Subject: Cordless pool cleaning robot, entry model

Hello,

We sell pool equipment to private owners. Many have no socket near the water, or are tired of a cable that knots itself. We want a cordless pool cleaning robot for them, and expect to sell 20,000 a year. The works cost should stay under 150 euros.

It has to scrub and vacuum the floor, walls and waterline of pools up to 6 × 10 m and 2 m deep. One charge must give 2.9 hours on the floor. It should travel at 10 m/min or more and draw at least 15 m³/h through its filter. The electrical power may not exceed 100 W.

The filter must hold back particles of 0.15 mm and take at least 2.5 litres of dirt, including 1 kg of wet leaves. The owner empties it without tools and without turning the machine over. He chooses one of four running times on the machine itself, with wet hands.

It must fit our carton and our shelf: no more than 500 mm long, 450 mm wide and 270 mm high, and no heavier than 7.5 kg dry. People lift it out with one hand while it is still full of water; reckon with 150 N. Set in the water upright, it has to sink by itself.

It lives in chlorinated water and dries in full sun. The electrics must meet IP68 at the pool's depth. It must charge from the charger we already stock: 25.5 V, 1 A, with a 5.5 × 2.1 mm plug.

Please send us a design with your reasons, and tell us plainly what still has to be tested.

Kind regards,
Product management, pool equipment

---

**What the pool asks for**

The wall is the hard case. A brush 274 mm wide at 11.9 m/min sweeps 3.3 m² a minute, so 60 m² takes 18 minutes and 2.9 hours allow many passes. On a wall the robot must carry its weight under water and overcome drag. At 0.2 m/s, with 0.4 × 0.2 m of frontal area and a drag factor of 1, drag is ½·1000·0.2²·0.08 = 1.6 N.

Wheels only push as hard as something presses them on, so the pump's jet has to do that.

**Choices of layout**

| Question | Taken | Rejected, and why |
|---|---|---|
| Running gear | two driven wheels, one free rear wheel | Tracks: a belt and a second pulley on each side. Grip is limited by pressing force, which tracks don't raise. |
| Brush drive | each half geared to its wheel | Own motor: a fourth motor, driver and sealed shaft, against the cost aim. |
| Emptying | basket lifted out from above | Tray underneath: the owner would have to turn the machine over. |
| Suction path | the hull is the suction chamber | Duct from basket to pump: another large moulding around the battery housing. |
| Weight under water | foam floats | Stronger pump: see below. |

**Climbing on a jet**

At 15 m³/h through a 64 mm bore, thrust is ρQ²/A = 1000·0.00417²/0.00322 = 5.4 N. The floats displace about 0.9 litre and leave 4.5 N of weight, so climbing takes 4.5 + 1.6 = 6.1 N. The wheels supply what the jet doesn't:

| Jet angle | Along the wall | Onto the wall | Friction needed if the driven wheels take all the pressing |
|---|---|---|---|
| 20° | 5.1 N | 1.8 N | 0.56 |
| 30° | 4.7 N | 2.7 N | 0.53 |
| 45° | 3.8 N | 3.8 N | 0.60 |

I take 30°. Without floats the weight is about 12 N. Thrust then has to grow 2.2 times and pump power, which goes with Q³, 3.3 times: some 200 W instead of 60 W.

The impeller is 62 mm across, with three blades of 46.4 mm pitch. At 3,000 rpm it would move 0.0464·50·0.0027 m² = 0.0063 m³/s, or 23 m³/h without slip. That leaves a third for losses. It sits directly on the motor shaft, which gives 0.19 N m.

**Sand, leaves and trapped air**

The inlet is a 150 × 32 mm slot behind the brush, 10 mm above the floor. At 15 m³/h water enters it at 0.87 m/s. A rubber flap keeps the dirt in when the pump stops. Seven mesh windows of 50 × 92 mm give 322 cm², so water crosses them at 0.13 m/s. The mesh is 120 micron. Four 3 mm vents in the basket's lid and a notch under the hood let air out, as wet mesh would hold it back.

**One motor for a wheel and a brush half**

The gearmotor's 14-tooth pinion drives a 46-tooth idler and a second 14-tooth pinion on a layshaft. The layshaft's outer pinion drives a 70-tooth ring in the rim, 5:1. The brush pinion runs in the same ring, so the brush turns at 115 rpm when the wheel turns at 23. Its fins move at about 0.53 m/s against 0.2 m/s of travel, and sweep dirt toward the slot.

| At one wheel | Value |
|---|---|
| Motor | 0.5 N m, 130 rpm at 24 V |
| Wheel at 21.6 V | 2.1 N m, 23 rpm |
| Taken by the brush (estimate) | 0.2 N m × 5 = 1.0 N m |
| Left for pushing | 1.1 / 0.0825 = 13 N |
| Needed under water, at most | 6.1 / 2 = 3 N |

At the 5 N m peak the ring's teeth carry 5/0.07 = 71 N. On teeth 8 mm wide of module 2 that is about 15 N/mm²; acetal teeth bear about 25 in lasting use. How acetal wears on acetal in sandy, chlorinated water is to be tested.

The wheel turns on a 12 mm stub axle. With 100 N at the tyre's middle, 19 mm out from its boss, the axle sees 12 N/mm². Two flats stop it turning as its screws are tightened.

**Energy, and the charger you stock**

The charger gives about 25 V behind its diode. That fits six lithium-ion cells in series; five would be overcharged and seven never filled. Two rows give 21.6 V · 5 Ah = 108 Wh. Over 2.9 hours that allows 37 W, and I estimate 35 W on the floor with the pump throttled. A single row would last half as long. At 15 m³/h the pump's 60 W and the wheel motors' 16 W would take 220 Wh before losses, and the full 100 W takes 290 Wh. Is less flow enough on the floor, or should we fit four rows of 3.5 Ah cells, which hold 302 Wh, with their cost, weight, larger housing and 14 hours of charging?

**Keeping water out**

Battery, board and motors share one housing. Its silicone gasket is squeezed by a fifth under 12 screws. Each motor shaft leaves through two greased lip seals. Magnetic couplings would avoid rubbing seals but cost more. Knob, switch and charging socket plug into three sealed M12 connectors on the cover, so the tail comes off without opening the housing. No cable crosses a moving joint.

**Lifting it out**

The nose is the handle. Held level, 150 N at the nose pries about the ribs' rear ends on the chassis: 150·142/66/2 = 160 N for each front screw. Over 7 mm of thread that is 2 N/mm².

**Pieces and processes**

At 20,000 a year moulds pay, and nearly every piece is shaped to leave its mould with few slides.

| Pieces | Material | Process | Asks of the shape |
|---|---|---|---|
| Body, lid, tail panels, discs | ASA, for the sun | injection moulding | 2.5 mm walls, draft |
| Chassis, bottom cover, side plates | ABS | injection moulding | coved corners |
| Gears, rims, rear wheel | acetal | injection moulding | thin webs |
| Housing and cover | PC-ABS V0 | injection moulding | slides for the motor necks |
| Pump motor cover | PPS-GF40, for heat and chlorine | injection moulding | wider screw pilots |
| Basket and its lid | PP | moulded; basket over its mesh | flexing latches |
| Tyres, brush sleeves | TPU, TPE | injection moulding | stretched on |
| Floats | closed-cell foam | moulded | draft |
| Gasket, flaps, port cover | silicone | pressed | studs that strip out |
| Shafts, axles | 316 stainless | turned, milled | bar sizes |

All eight pinions come from one mould. Motors, battery pack, leak probe, relief valve, seals, bushes, connectors and screws are bought.

**Building and servicing**

1. Fit motors, pack and board, close the housing and test it for leaks, below the 0.3 bar at which its relief valve opens.
2. Add impeller and deflector, and screw the housing into the chassis.
3. Fit the side plates, each built with gears and brush. A pilot in a hole and one in a slot set the gear centres.
4. Add the bottom cover, tail, tail float, basket and body.
5. Fit the wheels last, the front ones from outside and the rear one from below.

For service, a wheel disc prises off to reach its axle screw.

**Check against the brief**

| Target | Verdict |
|---|---|
| 500 × 450 × 270 mm | met: 434 × 400 × 238, from brush fins to rear wheel, over the wheel trims and up to the knob |
| 7.5 kg | met: 6.5 kg |
| 10 m/min | met at the pack's 21.6 V: 11.9; missed below 18.2 V, so the board must end the run there; to be tested near the end of a charge |
| 2.5 litres | met: 3.1 litres |
| 0.15 mm | missed: the mesh is 120 micron, but some water passes it through gaps of up to 1 mm, the 3 mm vents and the notch under the hood |
| 1 kg of wet leaves | to be tested |
| Emptying without tools or turning over | met: the basket lifts out from above, and its lid unlatches by finger |
| Four running times | met: knob with four ticks and lights; it is ribbed and 42 mm across, but its grip in wet hands is to be tested |
| Charger | met: 5.5 × 2.1 socket, six cells |
| 15 m³/h | missed during the 2.9 hours, otherwise to be tested |
| 2.9 hours on the floor | to be tested |
| 100 W | missed if the drives jam: their limits of 4 A and twice 1.5 A allow 151 W at 21.6 V, so the board must also limit the sum. Otherwise to be tested: 60 W for the pump and 8 W for each wheel motor leave 24 W for losses and the smaller outlet |
| Floor, walls and waterline | floor and walls to be tested; waterline missed |
| Sinking by itself | to be tested |
| 150 N at the handle | to be tested; screw threads at 2 N/mm² |
| IP68 at 2 m; chlorine and sun | to be tested |
| 150 euros | not costed, which must be done before release; served by three motors, one pinion mould and no suction duct |

The weak spots that stay open:

- At 15 m³/h the wall needs a friction of at least 0.53, and more if the rear wheel takes some of the pressing force. That is tight. At the waterline, whatever leaves the water adds weight: with the brush's axle there, brush, wheels and nose lose about 0.5 litre, or 5 N, which raises that friction to 2.4. Foam alone would then float the robot, so foam with 2 N more lift must go with a jet outlet 40% smaller: at 15 m³/h that gives 9 N of thrust, needs a friction of 0.3 and leaves 2.5 N to sink the robot. The jet then takes 6 W more, and the pump's power must be measured with it.
- At 100 W the pack lasts about an hour.
- Without a duct, some water passes the basket through the hull's seams of 0.2 to 0.4 mm, gaps of up to 1 mm at the lid's hinge and the notch under the hood. Some also slips through the 0.4 mm of play round the basket's inlet. Rubber lips must seal the seams, the hinge and that play, and the vents and the notch need valves that shut once the air is out, on a wall too.
- There is no brake; only gear drag holds the robot. If it creeps on a wall, the board must brake the motors by shorting them.
- Lip seals wear, and water in the battery can start a fire. So a probe with two steel pins hangs from the main board to 1.5 mm above the housing's floor. With the robot level, less than 30 ml of water bridges them, and the board stops drives and charging. A valve in the housing's cover lets gas out at 0.3 bar; warming from 20 to 60 °C adds only 0.14 bar to the sealed air. Whether the valve is wide enough for a failing cell's gas is to be tested.
- The charging pocket floods, and only a silicone cup keeps the contacts dry. It has to be tried at 2 m; if it leaks, the socket needs a screwed cap.
- If the pack's own board alone stopped charging in frost or heat, its failure could make cells burn. So the main board, which the charger feeds too, also reads their thermistor and lets current into the pack only between 0 and 45 °C.
- Some creases at the body's skirt and arches are still sharp inside, and must be rounded before its mould is cut.

The model that follows doesn't have the foam and jet outlet for the waterline, the rubber lips or the valves for vents and notch yet. Their places and shapes have to be worked out, and all of them hold up its release. So do the board's limit on total power and its stop at 18.2 V, which are missing too. A larger pack waits for your answer.

design.py (build123d, millimetres) builds the pieces and their assembly, and ends with product, the parts list, where each made piece names the folder of its shop programs. Its other words: bodies: what moves as one, the first standing still; joins: how the copies of a body hold; joints: a tree, each at 0 in the pose drawn; after: joints that move first; holds_by: the pair that keeps a setting, or hand, or load; stops: copies that meet at the end of a range; couples: gears, screws, belts and cables; rolls: how it runs on the floor; cables: drawn only; order: each copy with the way it comes from, and how far; show: about six seconds of the product at work; comes_out: pulls right out; along: threaded on before the wire is fixed; limbs: a latch, tab or flap that bends as part of its piece; yearly: how many are made in a year; spec: the ratings, loads, sizes and flows of such a product; turn: leaves its place by turning; drives: what moves each axis; tools: tool points with their payload. Part 1 of 4:

FILE: design.py
"""Cordless pool cleaning robot: two driven wheels, a split brush, a mesh basket and an axial pump."""
import math
from functools import cache
from itertools import accumulate

from build123d import *

# x is the robot's left, y runs rearward from the front axle.


def tan(angle):
    return math.tan(math.radians(angle))


def polar(r, angle, about=(0, 0)):
    return about[0] + r * math.cos(math.radians(angle)), about[1] + r * math.sin(math.radians(angle))


def both(half):
    """Points on the left, and their mirror images on the right."""
    return [*half, *((-x, *rest) for x, *rest in reversed(half) if x)]


WALL, SEAM, DRAFT, FAR = 2.5, 0.4, 0.6, 700
CLOSE_SEAM = 0.2  # where the pump would draw water past the basket
COVE, THICK_COVE, RIB_ROOT = 1.25, 1.5, 0.7  # inside corners: half a wall of 2.5 or 3, and a quarter at a rib
SHUT_OFF = 3.2  # the lean of an edge along which a mould's halves shut on each other
SIDES = (1, -1)

# Thread-forming screws: diameter, length, pilot hole, clearance hole, boss
SMALL, MEDIUM, LARGE = (2.9, 9.5, 2.3, 3.2, 6.2), (3.5, 13, 2.8, 3.9, 7.4), (4.2, 16, 3.3, 4.6, 8.8)
SMALL_HARD = (*SMALL[:2], 2.5, *SMALL[3:])  # a wider pilot in PC and glass-filled PPS, which would crack

# Axes
WHEEL_R = 82.5
AXLE = (0, WHEEL_R)
REAR_R = 42
REAR = (308, REAR_R)
PUMP_AT, PUMP_TILT = (279, 143), 30
KNOB_Y, KNOB_TOP = 211, 238
HINGE = (-6, 138.5)

# Gear train, module 2: motor pinion, idler, layshaft, ring gear in the rim, brush pinion
MODULE, PINION_Z, IDLER_Z, RING_Z, GEAR_W, SHIFT, BACKLASH = 2, 14, 46, 70, 8, 0.3, 0.15
RING_CENTRES, IDLER_CENTRES = MODULE * (RING_Z - PINION_Z) / 2, MODULE * (IDLER_Z + PINION_Z) / 2
BRUSH_ANGLE, LAY_ANGLE, IDLER_ANGLE, MOTOR_ANGLE = 225, -15, 3, -26
BRUSH, LAY = polar(RING_CENTRES, BRUSH_ANGLE, AXLE), polar(RING_CENTRES, LAY_ANGLE, AXLE)
IDLER = polar(IDLER_CENTRES, IDLER_ANGLE, LAY)
MOTOR = polar(IDLER_CENTRES, MOTOR_ANGLE, IDLER)
INNER_GEAR_X, OUTER_GEAR_X, IDLER_GATE = 124, 159, 12.5

# Body: side profiles from the nose over the deck to the flank, as (y, z) at each x
DECK_Z, NOSE_Z, NOSE_HALF, CHEEK_Z, SKIRT_Z = 147, 79, 145, 52, 14
NOSE = [(-77, 5), (-75, 45), (-72, 80), (-62, 110), (-43, 133), (-14, 145), (20, 147), (55, 147), (85, 147)]
DECK = [*NOSE, (116, 146), (148, 135), (182, 110), (222, 68), (254, 30), (266, 5)]
FLANK = {
    0: DECK, 55: DECK, 90: DECK, 110: DECK,
    124: [*NOSE, (112, 146), (142, 134), (176, 107), (212, 68), (238, 30), (247, 5)],
    135: [(-77, 5), (-75, 45), (-72, 80), (-63, 111), (-44, 135), (-15, 149), (20, 150), (54, 147), (82, 147), (106, 145), (135, 132), (168, 104), (200, 69), (220, 31), (226, 5)],
    145: [(-78, 5), (-76, 45), (-73, 81), (-65, 114), (-46, 141), (-15, 158), (20, 159), (52, 149), (78, 146), (99, 141), (125, 128), (157, 103), (186, 70), (200, 32), (203, 5)],
    154: [(-79, 5), (-77, 45), (-75, 82), (-68, 117), (-49, 147), (-16, 166), (20, 166), (51, 150), (72, 141), (90, 134), (113, 121), (141, 100), (166, 68), (177, 32), (179, 5)],
    165: [(-76, 5), (-74, 45), (-71, 82), (-64, 114), (-46, 143), (-15, 161), (19, 161), (45, 143), (61, 130), (75, 121), (91, 110), (111, 92), (129, 64), (138, 31), (140, 5)],
    178: [(-60, 5), (-58, 42), (-55, 76), (-49, 102), (-35, 122), (-13, 135), (11, 135), (28, 122), (39, 111), (48, 101), (57, 91), (65, 77), (72, 55), (76, 28), (78, 5)],
}  # the flanks and the cheeks beside the brush fall straight, without tuck
WELL_R, WELL_X, ARCH_R, ARCH_X, ARCH_TIP = 85, 155, 88, 151, (-62, 140)
ARCH_EDGE = [(157, -64), (168, -34), (177, 0), (182, 35), (184, 70), (186, 95)]
ARCH_HEEL, BODY_END = (182.5, 87), 256  # below its heel the arch's rear leg leans out to the skirt
SKIRT = [(186, 70), (183, 108), (173, 150), (151, 206), (123, 249), (92, 280)]
SKIRT_EDGE, SKIRT_RISE, SKIRT_IN = 5, 13, 17
OPENING = [(86, 2.5), (102, 14), (110, 47), (117, 83), (121, 112)]
HANDLE_TOP, HANDLE_FOOT, HANDLE_Z, HANDLE_LIP = [(75, -48), (101, -13)], [(70, -45), (84, -21)], 104, 1.5
HANDLE_LAND, HANDLE_RIB_END, COAMING, COAMING_T = 127.7, 82, (121, 0.2), 1.5
BODY_FRONT_SCREW, BODY_FRONT_Z = (128, 16), 131
BODY_REAR_SCREW, BODY_REAR_Z = (143, 143), 90

# Hood, from which lid and top cap are cut: rings from the deck to the crown, each from the front middle to the rear middle
HOOD = [
    [(0, -3, 136), (49, -7, 136), (94, -9, 136), (116, 3, 136), (122, 44, 136), (128, 82, 136), (130, 111, 136), (115, 178, 136), (94, 242, 136), (53, 277, 136), (0, 285, 136)],
    [(0, 1, 149), (46, 1, 149), (87, 2, 149), (104, 12, 148), (114, 47, 148), (122, 83, 149), (123, 113, 150), (109, 177, 156), (88, 232, 157), (48, 265, 154), (0, 273, 151)],
    [(0, 3, 159), (42, 8, 158), (77, 18, 158), (94, 33, 159), (106, 56, 162), (113, 89, 166), (112, 125, 173), (99, 178, 179), (78, 222, 178), (44, 253, 174), (0, 263, 171)],
    [(0, -5, 168), (40, 3, 169), (72, 22, 172), (91, 43, 175), (102, 67, 180), (105, 99, 185), (102, 139, 192), (89, 180, 198), (72, 217, 198), (42, 249, 196), (0, 261, 195)],
    [(0, -18, 176), (40, -10, 177), (72, 14, 181), (90, 43, 188), (97, 74, 196), (97, 110, 203), (93, 150, 207), (83, 182, 211), (68, 218, 213), (40, 250, 214), (0, 262, 214)],
    [(0, -19, 186), (40, -11, 187), (71, 13, 191), (86, 44, 199), (91, 80, 209), (90, 119, 216), (85, 159, 220), (77, 185, 222), (64, 217, 222), (38, 248, 222), (0, 260, 222)],
    [(0, -4, 202), (36, 2, 202), (64, 22, 205), (77, 52, 211), (81, 87, 220), (81, 126, 225), (77, 164, 227), (70, 185, 227), (57, 213, 227), (34, 240, 226), (0, 251, 226)],
    [(0, 35, 221), (28, 39, 221), (49, 53, 222), (59, 75, 225), (63, 103, 229), (64, 134, 231), (62, 164, 231), (57, 181, 230), (47, 201, 229), (27, 219, 228), (0, 226, 228)],
    [(0, 97, 233), (18, 99, 233), (31, 107, 233), (39, 119, 233), (43, 133, 233), (45, 149, 233), (45, 165, 232), (42, 175, 232), (34, 185, 231), (19, 193, 231), (0, 196, 231)],
    [(0, 160, 233), (9, 160, 233), (16, 160, 233), (22, 161, 233), (26, 162, 233), (28, 164, 233), (28, 166, 233), (26, 168, 233), (21, 169, 233), (11, 170, 233), (0, 170, 233)],
]
SEAM_Y, SEAM_LEAN = 107, 39.5
CAP_AT, CAP_RISE = (151, 200), 8
LID_PULL = 26  # the lid leaves its mould forward and up
LID_FOOT = [(-10, 146.6), (15, 147.2), (80, 147.2), (92, 147.4), (120, 147.4)]  # follows the deck at a close seam
STRIP_NOTCHES, STRIP_NOTCH = (-27, 0, 27), (5, 1)
STRIP_HALF, STRIP_H, STRIP_T, STRIP_AT, STRIP_RISE, STRIP_PEGS = 73, 7, 1.2, (-19, 174), 12, (-55, -33, -11, 11, 33, 55)
SCOOP_HALF, SCOOP_Y, SCOOP_FLOOR = 50, 154, 213
HOOD_VENT = 24  # a notch in the scoop's wall, under the crown, lets the hood's air out
MAGNET_D, MAGNET_T, MAGNET_Y, MAGNET_Z = 8, 3, 139, 228
HINGE_X, HINGE_PIN, HINGE_SCREW, HINGE_Z, LID_OPEN = 20, (4, 50), (30, -6), 133, 84
HINGE_FOOT, HINGE_CHEEK, HINGE_TOE, HINGE_RIB = 3.5, 4, 6.5, 8
NECK_R, NECK_T, NECK_ANGLE, NECK_PAD, NECK_SCREW_X, NECK_ROW = 16, 4, -63, (15, 197), 7, 10
CAP_SCREW, CAP_SCREW_Z = (60, 196), 202

# Tail: its sides as plan curves (x, y) at each height, and its back as a profile (y, z), crowned across
SIDE = {
    5: [(143, 70), (141, 120), (138, 165), (130, 210), (113, 252), (90, 289), (61, 329), (28, 361)],
    70: [(141, 70), (139, 120), (136, 165), (127, 210), (109, 252), (87, 291), (59, 331), (28, 362)],
    120: [(136, 70), (134, 120), (130, 165), (121, 210), (103, 252), (83, 292), (55, 332), (26, 363)],
    165: [(120, 70), (118, 120), (114, 165), (106, 210), (92, 252), (73, 291), (48, 330), (21, 360)],
    222: [(90, 70), (87, 120), (84, 165), (79, 210), (70, 250), (56, 285), (34, 323), (13, 352)],
}
BACK = [(80, 216), (124, 208), (164, 199), (211, 183), (248, 165), (279, 145), (302, 126), (321, 105), (330, 85), (333, 66), (330, 48), (321, 32), (307, 20), (290, 13), (265, 8)]
BACK_CROWN = 350
TAIL_END = 330  # two small flats beside the rear wheel, one for the sprue
PANEL_FOOT = [(101, 140), (122, 134), (148, 113), (184, 77), (206, 44), (236, 22), (262, 17)]
TAIL_FOOT = [(92, 138.5), (92, 131), (106, 131), (124, 130), (148, 112), (184, 76), (206, 43), (240, 30), (268, 28)]
PANEL_SCREWS, PANEL_PILOTS, CHANNEL = [(102, 165, 154), (89, 250, 114), (94, 254, 41)], (14, 11.5, 12), (6, 5, 7)
PANEL_LEAN, TURRET_BLEND = 35, 25  # the side panels go on, and leave their moulds, outward and rearward: a driver reaches their screws from the open front
TAIL_FRONT_SCREW, TAIL_REAR_SCREW = (135, 99), (70, 275)
GRILLE_D, GRILLE_RINGS, GRILLE_SPOKES, GRILLE_BAR, GRILLE_SEAM = 64, (16, 39), 5, 2, (68, 1.2, 0.4)
POCKET_HALF, POCKET_TOP, POCKET_SPLIT, FORK_HALF = 41, 86, (316, 30), 56
PORT_AT, PORT_SIZE, PORT_STUDS, PORT_TAB = (81, 299.5, 74), (22, 54), [(-16, -11), (-16, 11)], [(-8, -0.5), (11, -0.5), (22, 6), (16, 10)]
PORT_DEEP, PORT_PITCH, PORT_POCKET, PORT_OPEN, BUTTON = 6.5, 32, (21, 12, 28.5), 100, (8.5, 3)
PORT_CUP, PORT_CUP_Z = (13, 10), (0.2, 6)  # stretched over the charging socket's flange, it keeps the contacts dry

# Floats, in the rollers, the rear wheel and the tail. Under water they leave a weight of 4.5 N, most of it on the driven wheels,
# and no moment that would swing the tail off a wall
ROLLER_FLOAT, WHEEL_FLOAT, FLOAT_PLAY = (46, 70), (71, 56), 0.4
TAIL_FLOAT, FLOAT_Y, FLOAT_SCREW, FLOAT_SEAT, FLOAT_WELL = [(92, 137), (91, 168), (84, 176)], (130, 214), (66, 155), 222, (21, 6)
FLOAT_HORN = 16  # the tail float's lift bears through this horn on the underside of the finger scoop

# Knob
KNOB_D, KNOB_H, KNOB_RIBS, DIAL_D = 42, 11, 36, 32
TICK_R, TICK, TICK_ANGLES = 27, (5, 1.2, 0.5), range(45, 360, 90)
LIGHT_R, LIGHT_PIPE = 12.7, 3.6  # the light beside a tick shows the running time that is chosen
KNOB_FLOOR, DIAL_PEG, DIAL_PEG_R, KNOB_PUSH, KNOB_GRIP = 2.2, 3, 7.8, 0.5, 5
KNOB_BASE_Z, KNOB_BASE_T, KNOB_CUP, KNOB_WELL, KNOB_SCREW_R, KNOB_SEAL = 193.5, 3, (40, 28), (26, 12), 26.5, (36, 2)
STEM_SEAL, STEM_GROOVE, STEM_WASHER = (5.7, 1.5), (8.4, 2), (12, 1)
ENCODER_Z, KNOB_BOARD_D, KNOB_BOARD_SCREW, BOARD_T = 213, 33, 12, 1.6

# Wheels, measured outward from the tyre's inner face
WHEEL_X, TYRE_W, TYRE_RIBS, RIB_H, RIM_R, RIM_W = 156, 40, 72, 1.8, 76, 36
DISC_R, DISC_FACE = 69.5, 39.5
RIM_WEB, HUB, SPOKES = (15.5, 18.5), (2, 30), 6
TRIM, TRIM_STAR, TRIM_TURN = [(55, 78), (68, 94), (27, 94)], [(31, 68), (37, 80), (14, 82)], (0, 145)
HOOK_R, HOOK_W, HOOK_SLOT, HOOK_ANGLE, HOOK_RAMP, TRIM_PEG, PEG_D = 33, 8, 6.6, 77, 0.5, (47, 84), 4
TYRE_STRETCH, TYRE_DOG = 0.6, (1, 10, 4)
AXLE_D, AXLE_PLAY, AXLE_X, AXLE_THREAD, TAP_DRILL, TAP_DEPTH, DRILL_DEPTH = 12, 0.05, (144, 187.3), 5, 4.2, 12, 16
AXLE_FLATS, AXLE_FLAT_L = 9, 9
REAR_HALF, REAR_CROWN, REAR_RIBS, REAR_WEB_RIBS, REAR_PIN_R = 36, 3.5, 30, 18, 22
REAR_AXLE_HALF, REAR_SCREW_X, REAR_FLAT_X, REAR_HUB, REAR_SOCKET = 52.5, 48, 43.5, 13.6, 6.4

# Brush
BRUSH_X, BRUSH_CORE_R, BRUSH_BASE_R, BRUSH_FINS, FIN_T = (7, 137), 28, 30, 15, (1.6, 1)
BRUSH_R = 44  # stretched on their cores, the fins reach 1.5 mm past the tyres, down and forward, and bend as they wipe
CORE_SEAT, CORE_TONGUE, SLEEVE_LIP, SLEEVE_STRETCH = 7, 5, 1.5, 1.25
FIN_TURN = dict.fromkeys(SIDES, 270 - 180 / BRUSH_FINS)
SUPPORT_HALF, SUPPORT_R, SUPPORT_BACK, SUPPORT_SCREWS = 6, 29, -3, (68, 22)
SHAFT_D, SHAFT_FLAT, SEAT_FLAT, JOURNAL_D, CLIP, SHAFT_END, CHAMFER = 8, 3.2, 2.5, 6, (6, 12, 0.7), 2, 0.5

# Chassis, bottom cover and side plates
FLOOR_Z, CHASSIS_TOP, CHASSIS_RIM = 16.5, 131, 27
CHASSIS = [(117, 8), (117, 212), (95, 252), (79, 282), (45.5, 282), (45.5, 254)]
INLET, INLET_LIP, INLET_COLLAR = (75, 33, 65), 10, 30
SCRAPER, DRAIN_AT, DRAIN, FLAP_T = (150, 3, 13.5), (50, 100), (40, 22), 1.5
SCRAPER_R, FLAP_R, STUD = 1, 3, (4, 5.6, 2.4)
BOTTOM_SCREWS, CHASSIS_BOSS = [(108, 120), (104, 212), (50.2, 271)], 11
PLATE_X, PLATE_T, PLATE_R, PLATE_SCREWS, IDLER_STUB, STUB_FLOOR = 141, 3, 66, [(34, 112), (34, 32)], 14, 5
PLATE = [(130, FLOOR_Z), (130, 92), (90, CHASSIS_TOP), (0, CHASSIS_TOP), (0, 22), (14, FLOOR_Z)]
PLATE_RIBS, PLATE_RIB_H, BRACE_HALF = (70, 110, 150, 188, 255, 280), 11, 25
PILOT_H, PILOT_PLAY, PILOT_SLOT = 3, 0.15, 1.2  # side plates and housing each sit on the chassis by a hole and a slot, which set the first gears' centres
PLAY, BUSH_FLANGE, BAFFLE_Y, BULKHEAD_Y = 0.3, 1, 23, WELL_R + 1

# Sealed housing
BOX, BOX_WALL, BOX_Z, BOX_SPLIT, BOX_TOP, FLANGE_W, FLANGE_T = [(100, 142), (100, 205), (76, 249)], 3, 21, 74, 99, 11.5, 3.5
BOX_SCREWS = [(0, 134.5), (47, 134.5), (94, 134.5), (107.5, 201), (92, 235), (55, 256.5), (0, 256.5)]
BOX_FEET, BOX_FOOT, GASKET_D, GASKET_OUT, GASKET_BED = [(0, 160), (85, 194)], 9, 3, 1.4, (5.5, 6)
CARRIER_STEP, RING_GROOVE, CARRIER_SPIGOT = 1.8, 2.7, 8
CARRIER_X, DRIVE_D, DRIVE_PCD, DRIVE_BOLT, DRIVE_LENGTHS = 108, 36, 28, 19.5, (30, 38, 10)
PUMP_S, HUMP_HALF, PUMP_D, PUMP_PCD, PUMP_BOLT, PUMP_L, PUMP_SEAL, PUMP_PILOT = -70, 33, 42, 32, 24.5, 62, (50, 2), 7.5
LIP_SEAL, MOTOR_BOSS = (8, 16, 5), (14, 2)
IMPELLER_S, IMPELLER_D, IMPELLER_H, BLADES, BLADE_ARC = -49, 62, 14, 3, 90
GUIDE_S, GUIDE_X, VANES_S, VANE_RINGS = -50, 42, (-29, -20), (16, 43)
GUARD_BARS, GUARD_R, GUARD_S = 16, (33.4, 38.3), -63
BATTERY, BATTERY_Y, STRAP_X, STRAP_T = (136, 57, 39), 216, 76, 1.5
STRAP, STRAP_R, STRAP_HOLE, PAD, PAD_SQUEEZED = (2 * STRAP_X + 12, 16), 4, 4, (120, 16, 3), 2
STRAP_Z = BOX_Z + BOX_WALL + BATTERY[2] + PAD_SQUEEZED
BOARD_AT, BOARD_SIZE, BOARD_R, BOARD_Z, BOARD_SCREWS = (-58, 181), (64, 64), 2, 88, [(-27, -27), (-27, 27), (17, -27), (17, 27)]
SOCKETS, SENSOR_AT, VALVE_AT = {"knob": (52, 160), "switch": (52, 190), "charger": (80, 190)}, (80, 160), (-80, 190)
PROBE_AT, PROBE_STEM, PROBE_PIN, PROBE_GAP = (-75, 202), 5, (1.2, 1.5), 1.5  # hangs from the board beside the battery, and ends this far above the housing's floor
PLUG_TURN, PLUG_ARM = {"knob": 180, "switch": 90, "charger": 90}, (26, 29)
PLUGS = {"pack": (-84, 196), "switch": (-86, 176.5), "charger": (-60, 208), "left": (-73, 154), "right": (-56, 154), "pump": (-32, 188), "knob": (-30, 169), "sensor": (-30, 154)}

# Filter basket, 3.1 litres with its domed lid, whose grip ends 1 mm under the hood so that it stays on the inlet
BASKET, BASKET_Z, BASKET_WALL, BASKET_CORNERS = (103, 19, 127), (22, 152), 2, (34, 8)
WINDOW, WINDOW_Z, MESH, MESH_R, WINDOW_PITCH, SIDE_WINDOW_Y = (50, 92), 83, (60, 102, 0.4), 5, 63, 86
CHIMNEY_TOP, FLAP_STUDS, FLAP_STUD_Y, FLAP_ROOT = 52, (-66, -33, 0, 33, 66), 34.5, 40
BASKET_DOME, DOME_LEAN, GRIP_TOP, VENT_D, VENTS = 205, 14, 226.5, 3, [(50, 44), (78, 102)]
LATCH_X, LATCH_Z, LATCH_W, LATCH_T, LATCH_TAB, HOOK_WIDTH, BARB = 105, 136, 19, 1.6, (111, 124), 12, 1.3


def through(points, knots, count, closed=False):
    """So many points at even steps on the spline that passes the given ones at their knots."""
    laps = (-1, 0, 1) if closed else (0,)  # a closed row runs three times round, so that the middle lap is even at its seam
    steps = [lap * knots[-1] + knot for lap in laps for knot in knots[:len(points)]]
    curve = Edge.make_spline(points * len(laps), parameters=steps).geom_adaptor()
    return [Vector(curve.Value(knots[-1] * k / (count - 1))) for k in range(count)]


def knots_of(rows, closed=False):
    """One spacing for all rows, from their mean steps."""
    steps = [sum((row[(k + 1) % len(row)] - row[k]).length ** 0.5 for row in rows) for k in range(len(rows[0]) - (not closed))]
    return [0, *accumulate(steps)]


def sculpt(rows, inset, axis, count, closed=False, corner=None):
    """A solid whose skin flows through rows of points, moved in by inset. The end rows lie square to axis; open rows are shut by a line, or by two to a corner (y, z)."""
    rows, axis = [[Vector(p) for p in row] for row in rows], Vector(axis)
    up, along = knots_of(list(zip(*rows))), knots_of(rows, closed)
    rows = zip(*(through(list(column), up, count[0]) for column in zip(*rows)))
    grid = [through(list(row), along, count[1], closed) for row in rows]
    last, end, skin = count[0] - 1, count[1] - 1, []
    for i, row in enumerate(grid):
        skin.append([])
        for k, p in enumerate(row):
            way = row[1] - row[-2] if closed and k in (0, end) else row[min(k + 1, end)] - row[max(k - 1, 0)]
            skin[i].append(p + (grid[min(i + 1, last)][k] - grid[max(i - 1, 0)][k]).cross(way).normalized() * inset)
    for i in (0, last):
        level = sum(p.dot(axis) for p in skin[i]) / count[1]
        skin[i] = [p + axis * (level - p.dot(axis)) for p in skin[i]]
    sheet = Face.make_surface_from_array_of_points(skin, tol=0.05, min_deg=3, max_deg=3)
    rims = sheet.edges().sort_by(lambda e: e.center().dot(axis))
    rails = [e if (e @ 1 - e @ 0).dot(axis) > 0 else e.reversed() for e in rims[1:3] if not closed]
    if corner:
        rails.insert(1, Edge.make_line(((rails[0] @ 0).X, *corner), ((rails[0] @ 1).X, *corner)))
    steps = list(zip(rails, rails[1:]))
    ends = [Face(Wire([e, *(Edge.make_line(a @ t, b @ t) for a, b in steps)])) for t, e in enumerate((rims[0], rims[-1]))]
    return Solid(Shell([sheet, *ends, *(Face.make_surface_from_curves(a, b) for a, b in steps)])).fix()


def shifted(points, by):
    """A plane curve's points, moved to its right."""
    out = []
    for k, (u, v) in enumerate(points):
        (u0, v0), (u1, v1) = points[max(k - 1, 0)], points[min(k + 1, len(points) - 1)]
        length = math.hypot(u1 - u0, v1 - v0)
        out.append((u + by * (v1 - v0) / length, v - by * (u1 - u0) / length))
    return out


def loop(curve, corners):
    """A wire of one spline, shut by lines through the corners."""
    ends = [curve[-1], *corners, curve[0]]
    return Wire([Edge.make_spline([Vector(p) for p in curve]), *(Edge.make_line(a, b) for a, b in zip(ends, ends[1:]))])


def outline(points, radius=0):
    """A flat face with these corners, rounded."""
    face = Face(Wire.make_polygon(points))
    face = face if face.normal_at().Z > 0 else Face(Wire.make_polygon(points[::-1]))
    return face.fillet_2d(radius, face.vertices()) if radius else face


def oblong(x0, x1, y0, y1, radius=0):
    return outline([(x0, y0), (x1, y0), (x1, y1), (x0, y1)], radius)


def grown(face, by):
    return Face(face.outer_wire().offset_2d(by, kind=Kind.INTERSECTION)) if by else face


def prism(face, z0, z1, draft=0.0):
    """A face drawn from z0 to z1; it narrows on the way by the draft."""
    face = Pos(0, 0, z0) * (face if (face.normal_at().Z > 0) == (z1 > z0) else -face)
    return Solid.extrude_taper(face, (0, 0, z1 - z0), draft) if draft else Solid.extrude(face, (0, 0, z1 - z0))


def post(d, z0, z1, draft=DRAFT):
    """A round post or hole, d across at z0; it narrows toward z1 by the draft."""
    base, high = Plane((0, 0, z0), (1, 0, 0), (0, 0, z1 - z0)), abs(z1 - z0)
    return Solid.make_cone(d / 2, d / 2 - high * tan(draft), high, base) if draft else Solid.make_cylinder(d / 2, high, base)


def boss(screw, face, root):
    """A screw boss that widens from its face to its root."""
    return post(screw[4], face, root, -DRAFT)


def pilot(screw, face, end):
    """A screw's pilot hole, drafted, with its lead-in."""
    return post(screw[2] + 0.1, face, end) + post(screw[0], face, face + math.copysign(0.7, end - face), 30)


def tube(outside, inside, z0, z1, draft=DRAFT):
    """A round wall that thins toward z1."""
    return post(outside, z0, z1, draft) - post(inside, z0, z1, -draft)


def box(x0, x1, y0, y1, z0, z1):
    return Solid.make_box(x1 - x0, y1 - y0, z1 - z0, Plane((x0, y0, z0)))


def across(face, x0, x1, draft=0.0):
    """A side view, drawn as (y, z), carried from x0 to x1."""
    return Plane.YZ * prism(face, x0, x1, draft)


def lengthwise(face, y0, y1, draft=0.0):
    """A front view, drawn as (x, z), carried from y0 to y1."""
    return Plane.XZ * prism(face, -y0, -y1, draft)


def beyond(plane, by=0.0):
    """All that lies on the normal's side of a plane, moved on by so much."""
    return plane.offset(by) * box(-FAR, FAR, -FAR, FAR, 0, FAR)


def creases(shape, hollow=True):
    """A solid's sharp inside corners, or else its sharp outside edges."""
    first, found = {}, ShapeList()
    for face in shape.faces():
        for edge in face.edges():
            other, middle = first.setdefault(edge, face), edge @ 0.5
            if other is not face and face.normal_at(middle).cross(edge % 0.5).dot(other.normal_at(middle)) * (1 if hollow else -1) > 0.5:
                found.append(edge)
    return found


def coved(room, radius, *mouths):
    """A room to be cut, with all its edges rounded but those of its open faces."""
    return room.fillet(radius, creases(room, hollow=False) - ShapeList(mouths).edges())


def new_corners(room):
    """The long edges that the last cut has left on a room: the inside corners of the piece round it."""
    return (creases(room.part, hollow=False) & room.edges(Select.LAST)).filter_by(lambda e: e.length > 15)


def rooted(rib, way=1):
    """A rib or boss that stands up, or down, with a fillet round its foot."""
    foot = rib.faces().sort_by(Axis.Z, reverse=way < 0)[0].center().Z
    ground = prism(oblong(-FAR, FAR, -FAR, FAR), foot, foot - way)
    standing = (rib + ground).solid()
    return standing.fillet(RIB_ROOT, creases(standing)) - ground


def roots(room):
    """The loops in which bosses and wells meet a room's largest face."""
    return room.faces().sort_by(SortBy.AREA)[-1].inner_wires().edges()


def pair(shape):
    return [shape, shape.mirror(Plane.YZ)]


def spots(*points):
    """Plan places on the left and on the right."""
    return Locations(*both(points))


def tilted(at, angle):
    """A plane whose normal rises rearward by the angle, at (y, z) in the middle of the robot."""
    return Plane((0, *at), (1, 0, 0), (0, *polar(1, angle)))


def on_x(x, at, side=1, turn=0.0):
    """The place of a piece whose z runs outward along an axle at (y, z), turned from +y toward +z."""
    return Plane((side * x, *at), (0, *polar(1, turn)), (side, 0, 0)).location


def rearward(x, y, z):
    return Plane((x, y, z), (1, 0, 0), (0, 1, 0)).location


def on_panel(x, y, z):
    """A place on the tail's left side: its x runs rearward along the skin, its y up, and its z out the way the side panel goes on."""
    return Plane((x, y, z), (*polar(1, PANEL_LEAN + 90), 0), (*polar(1, PANEL_LEAN), 0)).location


PORT = on_panel(*PORT_AT)
SWITCH_AT, SOCKET_AT = (PORT * Pos(0, way * PORT_PITCH / 2, -PORT_DEEP) for way in SIDES)
SEAM_PLANE, CAP_PLANE = tilted((SEAM_Y, DECK_Z), -SEAM_LEAN), tilted(CAP_AT, 90 + CAP_RISE)
POCKET_PLANE, BODY_END_PLANE = tilted(POCKET_SPLIT, SHUT_OFF), tilted((BODY_END, SKIRT_Z), SHUT_OFF)
PUMP = tilted(PUMP_AT, PUMP_TILT)


@cache
def hull(inset=0.0):
    rows = [[(x, y, z) for y, z in FLANK[abs(x)]] for x, in both([(x,) for x in sorted(FLANK, reverse=True)])]
    return sculpt(rows, inset, (1, 0, 0), (61, 49))


@cache
def hood(inset=0.0):
    return sculpt([both(ring) for ring in HOOD], inset, (0, 0, 1), (37, 61), closed=True)


@cache
def tail_sides(inset=0.0):
    return sculpt([[(x, y, z) for x, y in both(plan)] for z, plan in SIDE.items()], inset, (0, 0, 1), (15, 61))


@cache
def tail_back(inset=0.0):
    rows = [[(x, y - x * x / 2 / BACK_CROWN, z) for y, z in BACK] for x in range(140, -141, -70)]
    return sculpt(rows, inset, (1, 0, 0), (15, 45), corner=(0, 0))


def skirt(inset=0.0):
    levels = [(SKIRT_Z - 4 - inset, -0.3), (SKIRT_Z + SKIRT_EDGE - inset * 0.5, 0.2), (SKIRT_Z + SKIRT_EDGE + SKIRT_RISE - inset * 0.5, SKIRT_IN)]
    rims = [loop([(x, y, z) for x, y in shifted(SKIRT, -inset - back)], [(60 - inset, 262, z), (60 - inset, 70, z)]) for z, back in levels]
    return Solid.make_loft(rims, ruled=True)


def arch(r, foot):
    """The wheel arch from the side: round above the axle, with straight legs that end foot from it."""
    return Face(Wire([Edge.make_three_point_arc((-r, WHEEL_R), (0, WHEEL_R + r), (r, WHEEL_R)), *Wire.make_polygon([(r, WHEEL_R), (foot, 0), (-foot, 0), (-r, WHEEL_R)], close=False).edges()]))


def handle_slot(grow=0.0):
    top, foot = (grown(outline(both(corners), 9), grow) for corners in (HANDLE_TOP, HANDLE_FOOT))
    return Solid.make_loft([Pos(0, 0, HANDLE_Z - (not grow)) * foot.outer_wire(), Pos(0, 0, DECK_Z + 2) * top.outer_wire()], ruled=True)


def slotted(screw):
    """A screw's slot, which widens to its mouth in front."""
    side = polar(screw[3] / 2, SHUT_OFF)
    mouth = polar(12, SHUT_OFF - 90, side)
    return (Face(Wire.make_circle(screw[3] / 2)) + outline(both([mouth, side]))).face()


def stadium(width, height):
    return oblong(-width / 2, width / 2, -height / 2, height / 2, width / 2 - 0.5)


def flatted(d, flat):
    """A round with one flat, toward +x."""
    return (Face(Wire.make_circle(d / 2)) & oblong(-d, flat, -d, d)).face()


def spigot(d, z0, z1):
    """A short straight pilot, chamfered at z1."""
    neck = z1 + math.copysign(0.5, z0 - z1)
    return post(d, z0, neck, 0) + post(d, neck, z1, 45)


def collar(d, slot, z0, z1):
    """A low wall that takes a pilot of this diameter, with a lead-in at z1; it is longer along x by the slot."""
    bore = Face(Wire.make_circle((d + PILOT_PLAY) / 2)) if not slot else oblong(-(d + slot) / 2, (d + slot) / 2, -(d + PILOT_PLAY) / 2, (d + PILOT_PLAY) / 2, d / 2 - slot)
    return prism(grown(bore, 2), z0, z1) - prism(bore, z0, z1) - prism(bore, z1 + math.copysign(0.5, z0 - z1), z1, -45)


def stake(d, reach, staked):
    """A peg down from z = 0 through a wall so thick: with its head, or as moulded."""
    head, high = 1.6 * d, 0.4 * d
    return post(d, 0, -reach) + post(head, -reach, -reach - high, 0) if staked else post(d, 0, -reach - 1.05 * high * (head / d) ** 2)


def stud(reach):
    """A rubber stud up from z = 0, whose head is pulled through a wall so thick."""
    return post(STUD[0], 0, reach, 0) + post(STUD[1], reach, reach + STUD[2], 30)


def gear(teeth, shift, thinner, tip=1.0, root=1.25):
    """A 20 degree involute wheel with a tooth on +x."""
    pitch = MODULE * teeth / 2
    base, top, foot = pitch * math.cos(math.radians(20)), pitch + MODULE * (tip + shift), pitch - MODULE * (root - shift)
    roll = lambda r: math.degrees(math.tan(a := math.acos(min(base / r, 1))) - a)
    half = lambda r: math.degrees((MODULE * (math.pi / 2 + 2 * shift * tan(20)) - thinner) / 2 / pitch) + roll(pitch) - roll(r)
    low = max(base, foot)
    flank, edges = [low, (low + top) / 2, top], []
    for k in range(teeth):
        at = lambda r, way, n=k: polar(r, n * 360 / teeth + way * half(r))
        edges += [Edge.make_three_point_arc(*(at(r, way) for r in flank)) for way in SIDES]
        edges += [Edge.make_line(at(top, -1), at(top, 1)), Edge.make_line(at(foot, 1), at(foot, -1, k + 1))]
        edges += [Edge.make_line(at(foot, way), at(low, way)) for way in SIDES if foot < low]
    face = Face(Wire(edges))
    return face if face.normal_at().Z > 0 else -face


def bars(rings, reach):
    """A guard of rings and spokes, one spoke on +y."""
    with BuildSketch(mode=Mode.PRIVATE) as guard:
        with PolarLocations((rings[0] / 2 + reach) / 2, GRILLE_SPOKES, 90):
            Rectangle(reach - rings[0] / 2, GRILLE_BAR)
        for d in rings:
            add(Face(Wire.make_circle(d / 2 + GRILLE_BAR / 2), [Wire.make_circle(d / 2 - GRILLE_BAR / 2)]))
    return guard.face()


def arch_block():
    """The solid from which the left wheel arch is cut; it widens toward the rear."""
    plan = Face(loop(ARCH_EDGE, [(140, ARCH_EDGE[-1][1]), (140, ARCH_EDGE[0][1])]))
    front = outline([*((ARCH_TIP[0] + (z - ARCH_TIP[1]) * tan(SHUT_OFF), z) for z in (0, 220)), (200, 220), (200, 0)])
    x, z = ARCH_HEEL
    leaning = outline([(ARCH_X - 6, 0), (ARCH_X + 1.5, 175), (x - 1, 175), ARCH_HEEL, (x + z * tan(SHUT_OFF), 0)])
    return across((arch(ARCH_R, ARCH_R + 1) & front).face(), 140, 190) & Solid.extrude(plan, (-2, 0, 180)).moved(Pos(1.5, 0, 0)) & lengthwise(leaning, -100, 100)


@cache
def body_outside():
    nose = (hull() - handle_slot()).solid()
    lip = nose.faces().sort_by(SortBy.AREA)[-1].inner_wires()[0].edges()
    return nose.fillet(HANDLE_LIP, lip).fuse(*pair(skirt()), *pair(arch_block()))


def wheel_wells():
    return pair(across(arch(WELL_R, WELL_R + 1), WELL_X, 220))


def under_body():
    return across(outline([(-100, CHEEK_Z), (0, CHEEK_Z), (0, SKIRT_Z), (300, SKIRT_Z), (300, -5), (-100, -5)]), -220, 220)


def handle_land():
    """Takes the sharp edge off the handle; the open lid rests here."""
    return lengthwise(outline(both([(58, HANDLE_LAND), (70, HANDLE_LAND + 3), (70, HANDLE_LAND + 8)])), HANDLE_TOP[0][1] - 6, HANDLE_TOP[0][1] + 6)


def coaming():
    """A rib from the deck to the chassis, so that the pump draws through the basket and not from the nose or the wheel wells."""
    (x, y), t, gap = COAMING, COAMING_T, HINGE_X + 0.8
    band = [(gap, y), (x + t, y), (x + t, BULKHEAD_Y), (WELL_X, BULKHEAD_Y), (WELL_X, BULKHEAD_Y + t), (x, BULKHEAD_Y + t), (x, y + t), (gap, y + t)]
    return prism(outline(band), CHASSIS_TOP, DECK_Z + 3, -DRAFT)


def handle_rib():
    """Under the deck, it leads the handle's load from the nose into a front screw's boss."""
    x = BODY_FRONT_SCREW[0]
    return prism(oblong(x - COAMING_T / 2, x + COAMING_T / 2, NOSE[0][0], HANDLE_RIB_END), CHASSIS_TOP, DECK_Z + 3, -DRAFT)


def make_body():
    screws = [(BODY_FRONT_SCREW, MEDIUM, BODY_FRONT_Z, 12), (BODY_REAR_SCREW, LARGE, BODY_REAR_Z, 21), (HINGE_SCREW, MEDIUM, HINGE_Z, 10.5)]
    bosses = [(at, *rest) for left, *rest in screws for at in both([left])]
    rib = across(outline([(WELL_R + 0.3, 0), (WELL_R + 2.4, 0), (WELL_R + 3.9, 150), (WELL_R - 1.2, 150)]), 140, 190) & lengthwise(outline([(WELL_X + 2.5, 0), (WELL_X + 0.5, 175), (190, 175), (190, 0)]), 20, 100)
    with BuildPart() as room:
        add([hull(WALL), *pair(skirt(WALL))])
        add(handle_slot(WALL), mode=Mode.SUBTRACT)
        fillet(roots(room.part), COVE)
        add(pair(rib), mode=Mode.SUBTRACT)
        fillet(new_corners(room).sort_by(SortBy.LENGTH)[-2:], COVE)  # under the skirt
        add(pair(coaming()), mode=Mode.SUBTRACT)
        fillet(new_corners(room).filter_by(lambda e: abs(e.center().Y - OPENING[0][1]) > 1), RIB_ROOT)  # the opening leaves no room behind the coaming's front
        add(pair(handle_rib()), mode=Mode.SUBTRACT)
        fillet(new_corners(room), RIB_ROOT)
        add([Pos(*at) * boss(screw, z, DECK_Z + 10) for at, screw, z, _ in bosses], mode=Mode.SUBTRACT)
    with BuildPart() as body:
        add(body_outside())
        add(under_body(), mode=Mode.SUBTRACT)
        add(room.part, mode=Mode.SUBTRACT)
        add(wheel_wells(), mode=Mode.SUBTRACT)
        add(lengthwise(outline(both([(NOSE_HALF + 3, 20), (NOSE_HALF, NOSE_Z)]), 14), -100, -50), mode=Mode.SUBTRACT)  # the brush's mouth
        add(handle_slot(), mode=Mode.SUBTRACT)
        add(handle_land(), mode=Mode.SUBTRACT)
        add(prism(outline(both(OPENING), 3), 136, 160), mode=Mode.SUBTRACT)
        add(tail_sides(-CLOSE_SEAM) & box(-FAR, FAR, SEAM_Y - 4, FAR, 0, FAR), mode=Mode.SUBTRACT)
        add(beyond(BODY_END_PLANE), mode=Mode.SUBTRACT)
        add([Pos(*at) * pilot(screw, z, z + deep) for at, screw, z, deep in bosses], mode=Mode.SUBTRACT)
    return body.part


def strip_band(grow=0.0):
    """Where the strip lies on the lid's lip, seen from the front and a little below."""
    return tilted(STRIP_AT, 90 + STRIP_RISE) * box(-STRIP_HALF - grow, STRIP_HALF + grow, -20, 60, -grow, STRIP_H + grow)


@cache
def strip_pegs():
    """Where the strip's pegs enter the lid."""
    middle = tilted(STRIP_AT, 90 + STRIP_RISE).offset(STRIP_H - 1.7)
    hits = [hood().find_intersection_points(Axis(middle.origin + Vector(x, 0, 0), middle.y_dir)) for x in STRIP_PEGS]
    return [Pos(x, 0, 0) * tilted(tuple(min((p for p, _ in found), key=lambda p: p.Y))[1:], -LID_PULL).location for x, found in zip(STRIP_PEGS, hits)]


def peg_holes():
    return [place * post(2, -4, 3.6, 0) for place in strip_pegs()]


def lid_screws():
    """Where the gooseneck lies on the lid's bosses, z along the lid's pull."""
    rows = [NECK_PAD, polar(-NECK_ROW, 90 - LID_PULL, NECK_PAD)]
    return [Pos(side * NECK_SCREW_X, 0, 0) * tilted(row, 180 - LID_PULL).location for side in SIDES for row in rows]


def round_hinge(r, angle):
    """A plane that faces away from the lid's hinge, r from it."""
    return tilted(polar(r, angle, HINGE), angle)


def under_lid():
    return across(outline([(-FAR, LID_FOOT[0][1]), *LID_FOOT, (FAR, LID_FOOT[-1][1]), (FAR, 0), (-FAR, 0)]), -FAR, FAR)


def make_lid():
    front, rear = MAGNET_Y - MAGNET_D / 2 - 1, MAGNET_Y + MAGNET_D / 2 + 1
    pad = outline([(front, MAGNET_Z), (rear, MAGNET_Z), (rear, MAGNET_Z + 8), (front - 8 / tan(LID_PULL - 2), MAGNET_Z + 8)])
    seat = (Face(Wire.make_circle(MAGNET_D / 2 + 0.05)) + oblong(-MAGNET_D / 2 - 0.05, MAGNET_D / 2 + 0.05, 0, 6)).face()  # open to the rear, for the core
    with BuildPart() as room:
        add(hood(WALL))
        add([place * boss(MEDIUM, 0, 30) for place in lid_screws()], mode=Mode.SUBTRACT)
        add(across(pad, -MAGNET_D / 2 - 1.6, MAGNET_D / 2 + 1.6), mode=Mode.SUBTRACT)
    with BuildPart() as lid:
        add(hood())
        add([beyond(SEAM_PLANE, -CLOSE_SEAM), under_lid()], mode=Mode.SUBTRACT)
        add(beyond(-round_hinge(11.3, 92 - LID_PULL)), mode=Mode.SUBTRACT)  # its foot swings clear of the deck
        add(room.part, mode=Mode.SUBTRACT)
        add(prism(oblong(-SCOOP_HALF, SCOOP_HALF, SCOOP_Y, 200, 7), 225, 240), mode=Mode.SUBTRACT)
        add([Pos(0, MAGNET_Y) * prism(seat, MAGNET_Z, MAGNET_Z + MAGNET_T), *(place * pilot(MEDIUM, 0, deep) for place, deep in zip(lid_screws(), (11, 16) * 2))], mode=Mode.SUBTRACT)
        add(peg_holes(), mode=Mode.SUBTRACT)
    return lid.part


def make_gooseneck():
    y, z = HINGE
    inner, outer, pad = NECK_R - NECK_T / 2, NECK_R + NECK_T / 2, lambda along, back: polar(back, -LID_PULL, polar(along, 90 - LID_PULL, NECK_PAD))
    knee = (NECK_PAD[0] - y - inner) / math.sin(math.radians(LID_PULL))
    strap = outline([(y + inner, z), (y + outer, z), pad(NECK_T * tan(LID_PULL / 2) - knee, NECK_T), pad(5, NECK_T), pad(5, 0), pad(-knee, 0)])
    arm = Pos(y, z) * Rot(0, 0, NECK_ANGLE) * oblong(0, NECK_R, -NECK_T / 2, NECK_T / 2)
    with BuildPart() as neck:
        add(on_x(0, HINGE) * tube(2 * outer, 2 * inner, 0, HINGE_X))
        add(across(outline([HINGE, polar(30, 3, HINGE), polar(30, NECK_ANGLE - 6, HINGE)]), 0, HINGE_X), mode=Mode.INTERSECT)
        add([across(face, 0, HINGE_X, DRAFT) for face in (strap, arm)] + [on_x(0, HINGE) * post(HINGE_PIN[0] + 4.2, 0, HINGE_X)])
        add(across(outline([(y + NECK_R, z), (y + outer + 5, z + 20), pad(4, NECK_T + 2), pad(4, 1), pad(-knee, 1)]), 0, 1))
        add(on_x(0, HINGE) * post(HINGE_PIN[0] + 0.25, 0, HINGE_X, -DRAFT), mode=Mode.SUBTRACT)
        with Locations(*lid_screws()[:2]):
            add(post(MEDIUM[3], 0.5, -NECK_T - 0.5, 0), mode=Mode.SUBTRACT)
        mirror(about=Plane.YZ)
    return neck.part


def make_lid_strip():
    notch = tilted(STRIP_AT, 90 + STRIP_RISE).offset(STRIP_H + STRIP_NOTCH[0] / 2 - STRIP_NOTCH[1]) * (Rot(-90, 0, 0) * post(STRIP_NOTCH[0], -20, 40, 0))
    with BuildPart() as strip:
        add(hood(-STRIP_T) & strip_band())
        add(hood(), mode=Mode.SUBTRACT)
        add(beyond(round_hinge(HINGE[1] - HANDLE_LAND, -90 - LID_OPEN)), mode=Mode.SUBTRACT)  # lies flat on the handle when the lid is open
        add([Pos(x, 0, 0) * notch for x in STRIP_NOTCHES], mode=Mode.SUBTRACT)
        with Locations(*strip_pegs()):
            add(post(2.06, -0.7, 3.2, 0))
    return strip.part


def scoop(grow=0.0):
    """The finger scoop behind the lid: its floor runs under the lid's edge."""
    lip = SEAM_Y + (232 - DECK_Z) * tan(SEAM_LEAN)
    profile = outline([(SCOOP_Y - 7, 234), (SCOOP_Y - 6, SCOOP_FLOOR), (lip - 24, SCOOP_FLOOR), (lip + 1, 234)])
    sides = outline(both([(SCOOP_HALF - 2, SCOOP_FLOOR - 5), (SCOOP_HALF, 240)]))
    hollow = across(grown(profile, grow), -60, 60) & lengthwise(grown(sides, grow), 100, 200)
    return hollow if grow else coved(hollow, COVE, hollow.faces().sort_by(Axis.Z)[-1])


def knob_screws():
    return [polar(KNOB_SCREW_R, 90 + 120 * k) for k in range(3)]

def ticks():
    """One round the knob for each running time."""
    long, wide, deep = TICK
    hits = {angle: max(hood().find_intersection_points(Axis((*polar(TICK_R, angle, (0, KNOB_Y)), 0), (0, 0, 1))), key=lambda hit: hit[0].Z) for angle in TICK_ANGLES}
    return [Plane(p, normal.cross(Vector(polar(1, angle + 90))), normal) * prism(oblong(-long / 2, long / 2, -wide / 2, wide / 2), -deep, deep, -10) for angle, (p, normal) in hits.items()]


def make_top_cap():
    knob_z = KNOB_BASE_Z + KNOB_BASE_T + WALL
    bosses = [(*at, CAP_SCREW_Z) for at in both([CAP_SCREW])] + [(x, KNOB_Y + y, knob_z) for x, y in knob_screws()]
    posts = [Pos(x, y) * boss(MEDIUM, z, 240) for x, y, z in bosses]
    posts.append(Pos(0, KNOB_Y) * post(KNOB_D + 5, knob_z, 240, -DRAFT))  # stands on the knob housing's flange, so that no water is drawn in round the knob
    tongue = (scoop(WALL) & hood(WALL + CLOSE_SEAM)) + (scoop(WALL) & box(2 - SCOOP_HALF, SCOOP_HALF - 2, SCOOP_Y + 9, 200, 200, 240))
    shelf = prism(oblong(-7, 7, MAGNET_Y - 6.5, SCOOP_Y - 8, 2), MAGNET_Z, MAGNET_Z - MAGNET_T - 1.4, DRAFT)
    with BuildPart() as room:
        add(hood(WALL))
        add(posts, mode=Mode.SUBTRACT)
        fillet(roots(room.part), RIB_ROOT)
        add([scoop(WALL), shelf], mode=Mode.SUBTRACT)
    with BuildPart() as cap:
        add(hood())
        add((beyond(SEAM_PLANE) & beyond(CAP_PLANE)).fuse(tongue, shelf, *posts), mode=Mode.INTERSECT)
        add(room.part, mode=Mode.SUBTRACT)
        add([scoop(), box(-HOOD_VENT / 2, HOOD_VENT / 2, MAGNET_Y, SCOOP_Y, MAGNET_Z, 240)], mode=Mode.SUBTRACT)
        add(Pos(0, MAGNET_Y) * post(MAGNET_D + 0.1, MAGNET_Z, MAGNET_Z - MAGNET_T, 0), mode=Mode.SUBTRACT)
        add([Pos(0, KNOB_Y) * post(KNOB_D + 1.7, knob_z, 240), *ticks()], mode=Mode.SUBTRACT)
        add([Pos(x, y) * pilot(MEDIUM, z, 224) for x, y, z in bosses], mode=Mode.SUBTRACT)
    return cap.part


@cache
def tail(inset):
    """The tail as one solid: the hood's turret blended into the sloping back, between the side panels."""
    block = ((hood(inset) + tail_back(inset)) & box(-FAR, FAR, TAIL_FOOT[0][0] - 2, FAR, 0, FAR)).solid()
    crease = block.edges().filter_by(lambda e: e.bounding_box().min.Z > PUMP_AT[1]).sort_by(SortBy.LENGTH)[-1]
    return block.fillet(TURRET_BLEND + inset, [crease]) & tail_sides(inset + WALL + SEAM)


def channel(floor, reach, grow=0.0):
    """A hollow in the tail's left side, open to the rear. Its floor reaches so far forward, rearward, and up and down."""
    z, (front, rear, half) = floor.position.Z, reach
    y = (floor * Pos(-front, 0, 0)).position.Y
    section = oblong((floor * Pos(rear, 0, 0)).position.X - grow, 150, z - half - grow, z + half + grow)
    hollow = lengthwise(section, y - grow, y + 90, -DRAFT) & beyond(Plane(floor), -grow)
    return hollow if grow else coved(hollow, COVE, hollow.faces().sort_by(Axis.X)[-1], hollow.faces().sort_by(Axis.Y)[-1])


def tail_hollows(grow=0.0):
    """Screw channels in both sides, the port's pocket and the wheel's pocket; all open to the rear."""
    port = channel(PORT * Pos(0, 0, -PORT_DEEP), PORT_POCKET, grow)
    pocket = lengthwise(oblong(-POCKET_HALF - grow, POCKET_HALF + grow, 0, POCKET_TOP + grow), POCKET_SPLIT[0] - 8, 360, -DRAFT)
    return [*(half for at in PANEL_SCREWS for half in pair(channel(on_panel(*at), CHANNEL, grow))), port, pocket]


def fork_edge(y, gap=0.0):
    """A point on the side of the tail's notch for the bottom cover; it widens forward."""
    return FORK_HALF - gap + (POCKET_SPLIT[0] - y) * tan(SHUT_OFF), y


def fork_notch():
    """The room for the bottom cover's wheel house; the pocket's walls end at it."""
    return prism(outline(both([fork_edge(250), fork_edge(TAIL_END)])), -20, POCKET_TOP + 2 * WALL) - beyond(POCKET_PLANE)


def panel_screws():
    """The floors of the screw channels, left and right, z outward."""
    return [Plane((side * x, y, z), z_dir=(*polar(1, 90 - side * (90 - PANEL_LEAN)), 0)).location for side in SIDES for x, y, z in PANEL_SCREWS]


def tail_holes():
    """For the side panels' screws, and for the threads M12 and M8 of switch and socket."""
    return [*((place, MEDIUM[3]) for place in panel_screws()), (SWITCH_AT, 12.2), (SOCKET_AT, 8.2)]


def float_screws():
    """The faces of the tail float's two bosses, z running rearward."""
    return [rearward(x, FLOAT_SEAT + 0.3, z) for x, z in both([FLOAT_SCREW])]


@cache
def grille_skin():
    return Shell((tail(0) & PUMP * post(GRILLE_D + 12, -20, 40, 0)).faces().filter_by(GeomType.BSPLINE))


def on_back(at):
    """Where a point of the pump's section is thrown on the tail's skin, and the skin's normal there."""
    return grille_skin().find_intersection_points(Axis(PUMP.from_local_coords(at), PUMP.z_dir))[0]


@cache
def grille_seam():
    """A shallow V-groove round the grille."""
    d, wide, deep = GRILLE_SEAM
    ring = lambda r, out: Edge.make_spline([p + normal * out for p, normal in (on_back(polar(r, angle)) for angle in range(5, 360, 15))], periodic=True)
    rings = [ring(d / 2 - wide, deep), ring(d / 2, -deep), ring(d / 2 + wide, deep)]
    return Solid(Shell([Face.make_surface_from_curves(rings[k - 1], rings[k]) for k in range(3)])).fix()


def grille_hole(hole):
    """A hole whose mouth is the pump's pattern thrown on the skin."""
    mouths = [[[on_back(edge @ (k / 8))[0] for k in range(9 - edge.is_closed)] for edge in grown(hole, by).edges()] for by in (0.3, -0.3)]
    depths = [p.Y for points in mouths[0] for p in points]
    ends = zip(mouths, (min(depths) - 7, max(depths) + 2))  # cored lengthwise, not along the jet
    return Solid.make_loft([Wire([Edge.make_spline([Vector(p.X, y, p.Z) for p in points], periodic=len(mouth) == 1) for points in mouth]) for mouth, y in ends], ruled=True)


def tail_reach():
    """How far the rear panel reaches forward and down."""
    seam = [(SEAM_Y + (z - DECK_Z) * tan(SEAM_LEAN), z) for z in (230, TAIL_FOOT[0][1] + 0.5)]
    return across(outline([*seam, *TAIL_FOOT, (TAIL_FOOT[-1][0], SKIRT_Z - 0.07), (360, SKIRT_Z + 0.9), (360, 230)]), -160, 160)


def lug_edge(y):
    """A point on the outer side of the tail's front lug."""
    return TAIL_FRONT_SCREW[0] + 5 + (TAIL_FRONT_SCREW[1] - y) * tan(SHUT_OFF), y


def make_rear_panel(drilled=True):
    sink = 8 * tan(DRAFT)
    cap_lug = lengthwise(oblong(CAP_SCREW[0] - 8, 100, CAP_SCREW_Z - WALL + sink, CAP_SCREW_Z - sink), CAP_SCREW[1] - 8, 260, -DRAFT)
    front, rear = TAIL_FOOT[0][0], TAIL_FRONT_SCREW[1] + 7
    front_lug = prism(outline([(126.5, front), lug_edge(front), lug_edge(rear), (126.5, rear)]), CHASSIS_TOP, CHASSIS_TOP + WALL)
    rear_lug = lengthwise(oblong(FORK_HALF - 1, 100, 0, FLOOR_Z + 0.3), 310, TAIL_FOOT[-1][0] - 1, DRAFT)
    lugs = [(CAP_SCREW, CAP_SCREW_Z), (TAIL_FRONT_SCREW, CHASSIS_TOP + WALL), (TAIL_REAR_SCREW, FLOOR_Z)]
    float_boss = boss(MEDIUM, 0, 54) + prism(oblong(-0.6, 0.6, -9, 9), FLOAT_WELL[1] - 0.3, 54, -DRAFT) - pilot(MEDIUM, 0, 28)
    *channels, port, pocket = tail_hollows(WALL)
    with BuildPart() as room:
        add(tail(WALL))
        fillet(creases(room.part, hollow=False).sort_by(SortBy.LENGTH)[-2:], COVE)  # where the sides meet the back
        add(channels, mode=Mode.SUBTRACT)
        fillet(new_corners(room), COVE)
        add(pair(cap_lug), mode=Mode.SUBTRACT)
        fillet(new_corners(room), RIB_ROOT)
        add([port, pocket, *pair(rear_lug), *(place * float_boss for place in float_screws())], mode=Mode.SUBTRACT)
    with BuildPart() as panel:
        add(tail(0))
        add(tail_reach(), mode=Mode.INTERSECT)
        add([beyond(CAP_PLANE, -0.1), beyond(tilted((TAIL_END, 0), 0)), grille_seam()], mode=Mode.SUBTRACT)
        add(room.part, mode=Mode.SUBTRACT)
        add(fork_notch(), mode=Mode.SUBTRACT)
        add(tail_hollows(), mode=Mode.SUBTRACT)
        add(pair(front_lug))
        add([grille_hole(hole) for hole in (Face(Wire.make_circle(GRILLE_D / 2)) - bars(GRILLE_RINGS, GRILLE_D)).faces()], mode=Mode.SUBTRACT)
        add([Pos(*at) * prism(slotted(MEDIUM), z - 4, z + 0.5) for left, z in lugs for at in both([left])], mode=Mode.SUBTRACT)
        add([place * post(d, -WALL - 1, 1, 0) for place, d in tail_holes() if drilled], mode=Mode.SUBTRACT)
    return panel.part


def port_window(grow=0.0):
    return PORT * prism(grown(stadium(*PORT_SIZE), grow), 0.5 - PORT_DEEP, 5, -DRAFT)


def port_straps(grow=0.0):
    """The port cover's two hinge straps, sunk in the side panel."""
    return [PORT * Pos(*at) * prism(grown(oblong(-3.2, 8, -3.2, 3.2, 3), grow), -4, 4) - tail_sides(1) for at in PORT_STUDS]


@cache
def port_studs():
    """Where the port cover's two studs enter the side panel, z inward."""
    rays = [Axis(Plane(PORT * Pos(*at)).origin, Plane(PORT).z_dir) for at in PORT_STUDS]
    return [on_panel(*max((p for p, _ in tail_sides().find_intersection_points(ray)), key=lambda p: p.X)) * Rot(180, 0, 0) for ray in rays]


def panel_reach():
    """How far a side panel reaches forward and down."""
    seam = [(SEAM_Y + (z - DECK_Z) * tan(SEAM_LEAN), z) for z in (198, PANEL_FOOT[0][1])]
    curve = [Vector(p) for p in (seam[1], *PANEL_FOOT[1:], (290, PANEL_FOOT[-1][1]))]
    return across(Face(loop(curve, [(360, PANEL_FOOT[-1][1]), (360, 198), seam[0]])), -160, 160)


@cache
def side_panel():
    with BuildPart() as room:
        add(tail_sides(WALL))
        add([on_panel(*at) * boss(MEDIUM, 0, 30) for at in PANEL_SCREWS], mode=Mode.SUBTRACT)
        fillet(roots(room.part), 1)
    with BuildPart() as panel:
        add(tail_sides() & tail_back())
        add(panel_reach() & box(30, FAR, 0, FAR, 0, FAR), mode=Mode.INTERSECT)
        add(room.part, mode=Mode.SUBTRACT)
        add([on_panel(*at) * pilot(MEDIUM, 0, deep) for at, deep in zip(PANEL_SCREWS, PANEL_PILOTS)], mode=Mode.SUBTRACT)
    return panel.part


def make_side_panel_left():
    with BuildPart() as panel:
        add(side_panel())
        add([port_window(), *port_straps(0.2), *(place * post(STUD[0] + 0.1, -1, WALL + 1, 0) for place in port_studs())], mode=Mode.SUBTRACT)
    return panel.part


def make_side_panel_right():
    with BuildPart() as panel:
        add(side_panel())
        mirror(about=Plane.YZ, mode=Mode.REPLACE)
    return panel.part


def make_port_cover():
    """Hangs on two straps. The main switch is pressed through it, so that the charging socket stays shut at the pool."""
    with BuildPart() as cover:
        add(port_window(0.25).fuse(*port_straps()) & tail_sides(-0.2))
        add(port_window(-1.3) & tail_sides(1.4), mode=Mode.SUBTRACT)
        add([place * Pos(0, 0, 0.4) * stud(WALL - 0.3) for place in port_studs()])
        add([PORT * lengthwise(outline(PORT_TAB), -1.25, 1.25), SWITCH_AT * post(BUTTON[0] - 1.5, BUTTON[1], PORT_DEEP - 1.6, 0)])
        with Locations(SOCKET_AT):
            add(tube(*PORT_CUP, *PORT_CUP_Z, 0))
            add(post(PORT_CUP[1] + 0.8, PORT_CUP_Z[0], PORT_CUP_Z[0] + 0.5, 45), mode=Mode.SUBTRACT)  # lead-in
    return cover.part
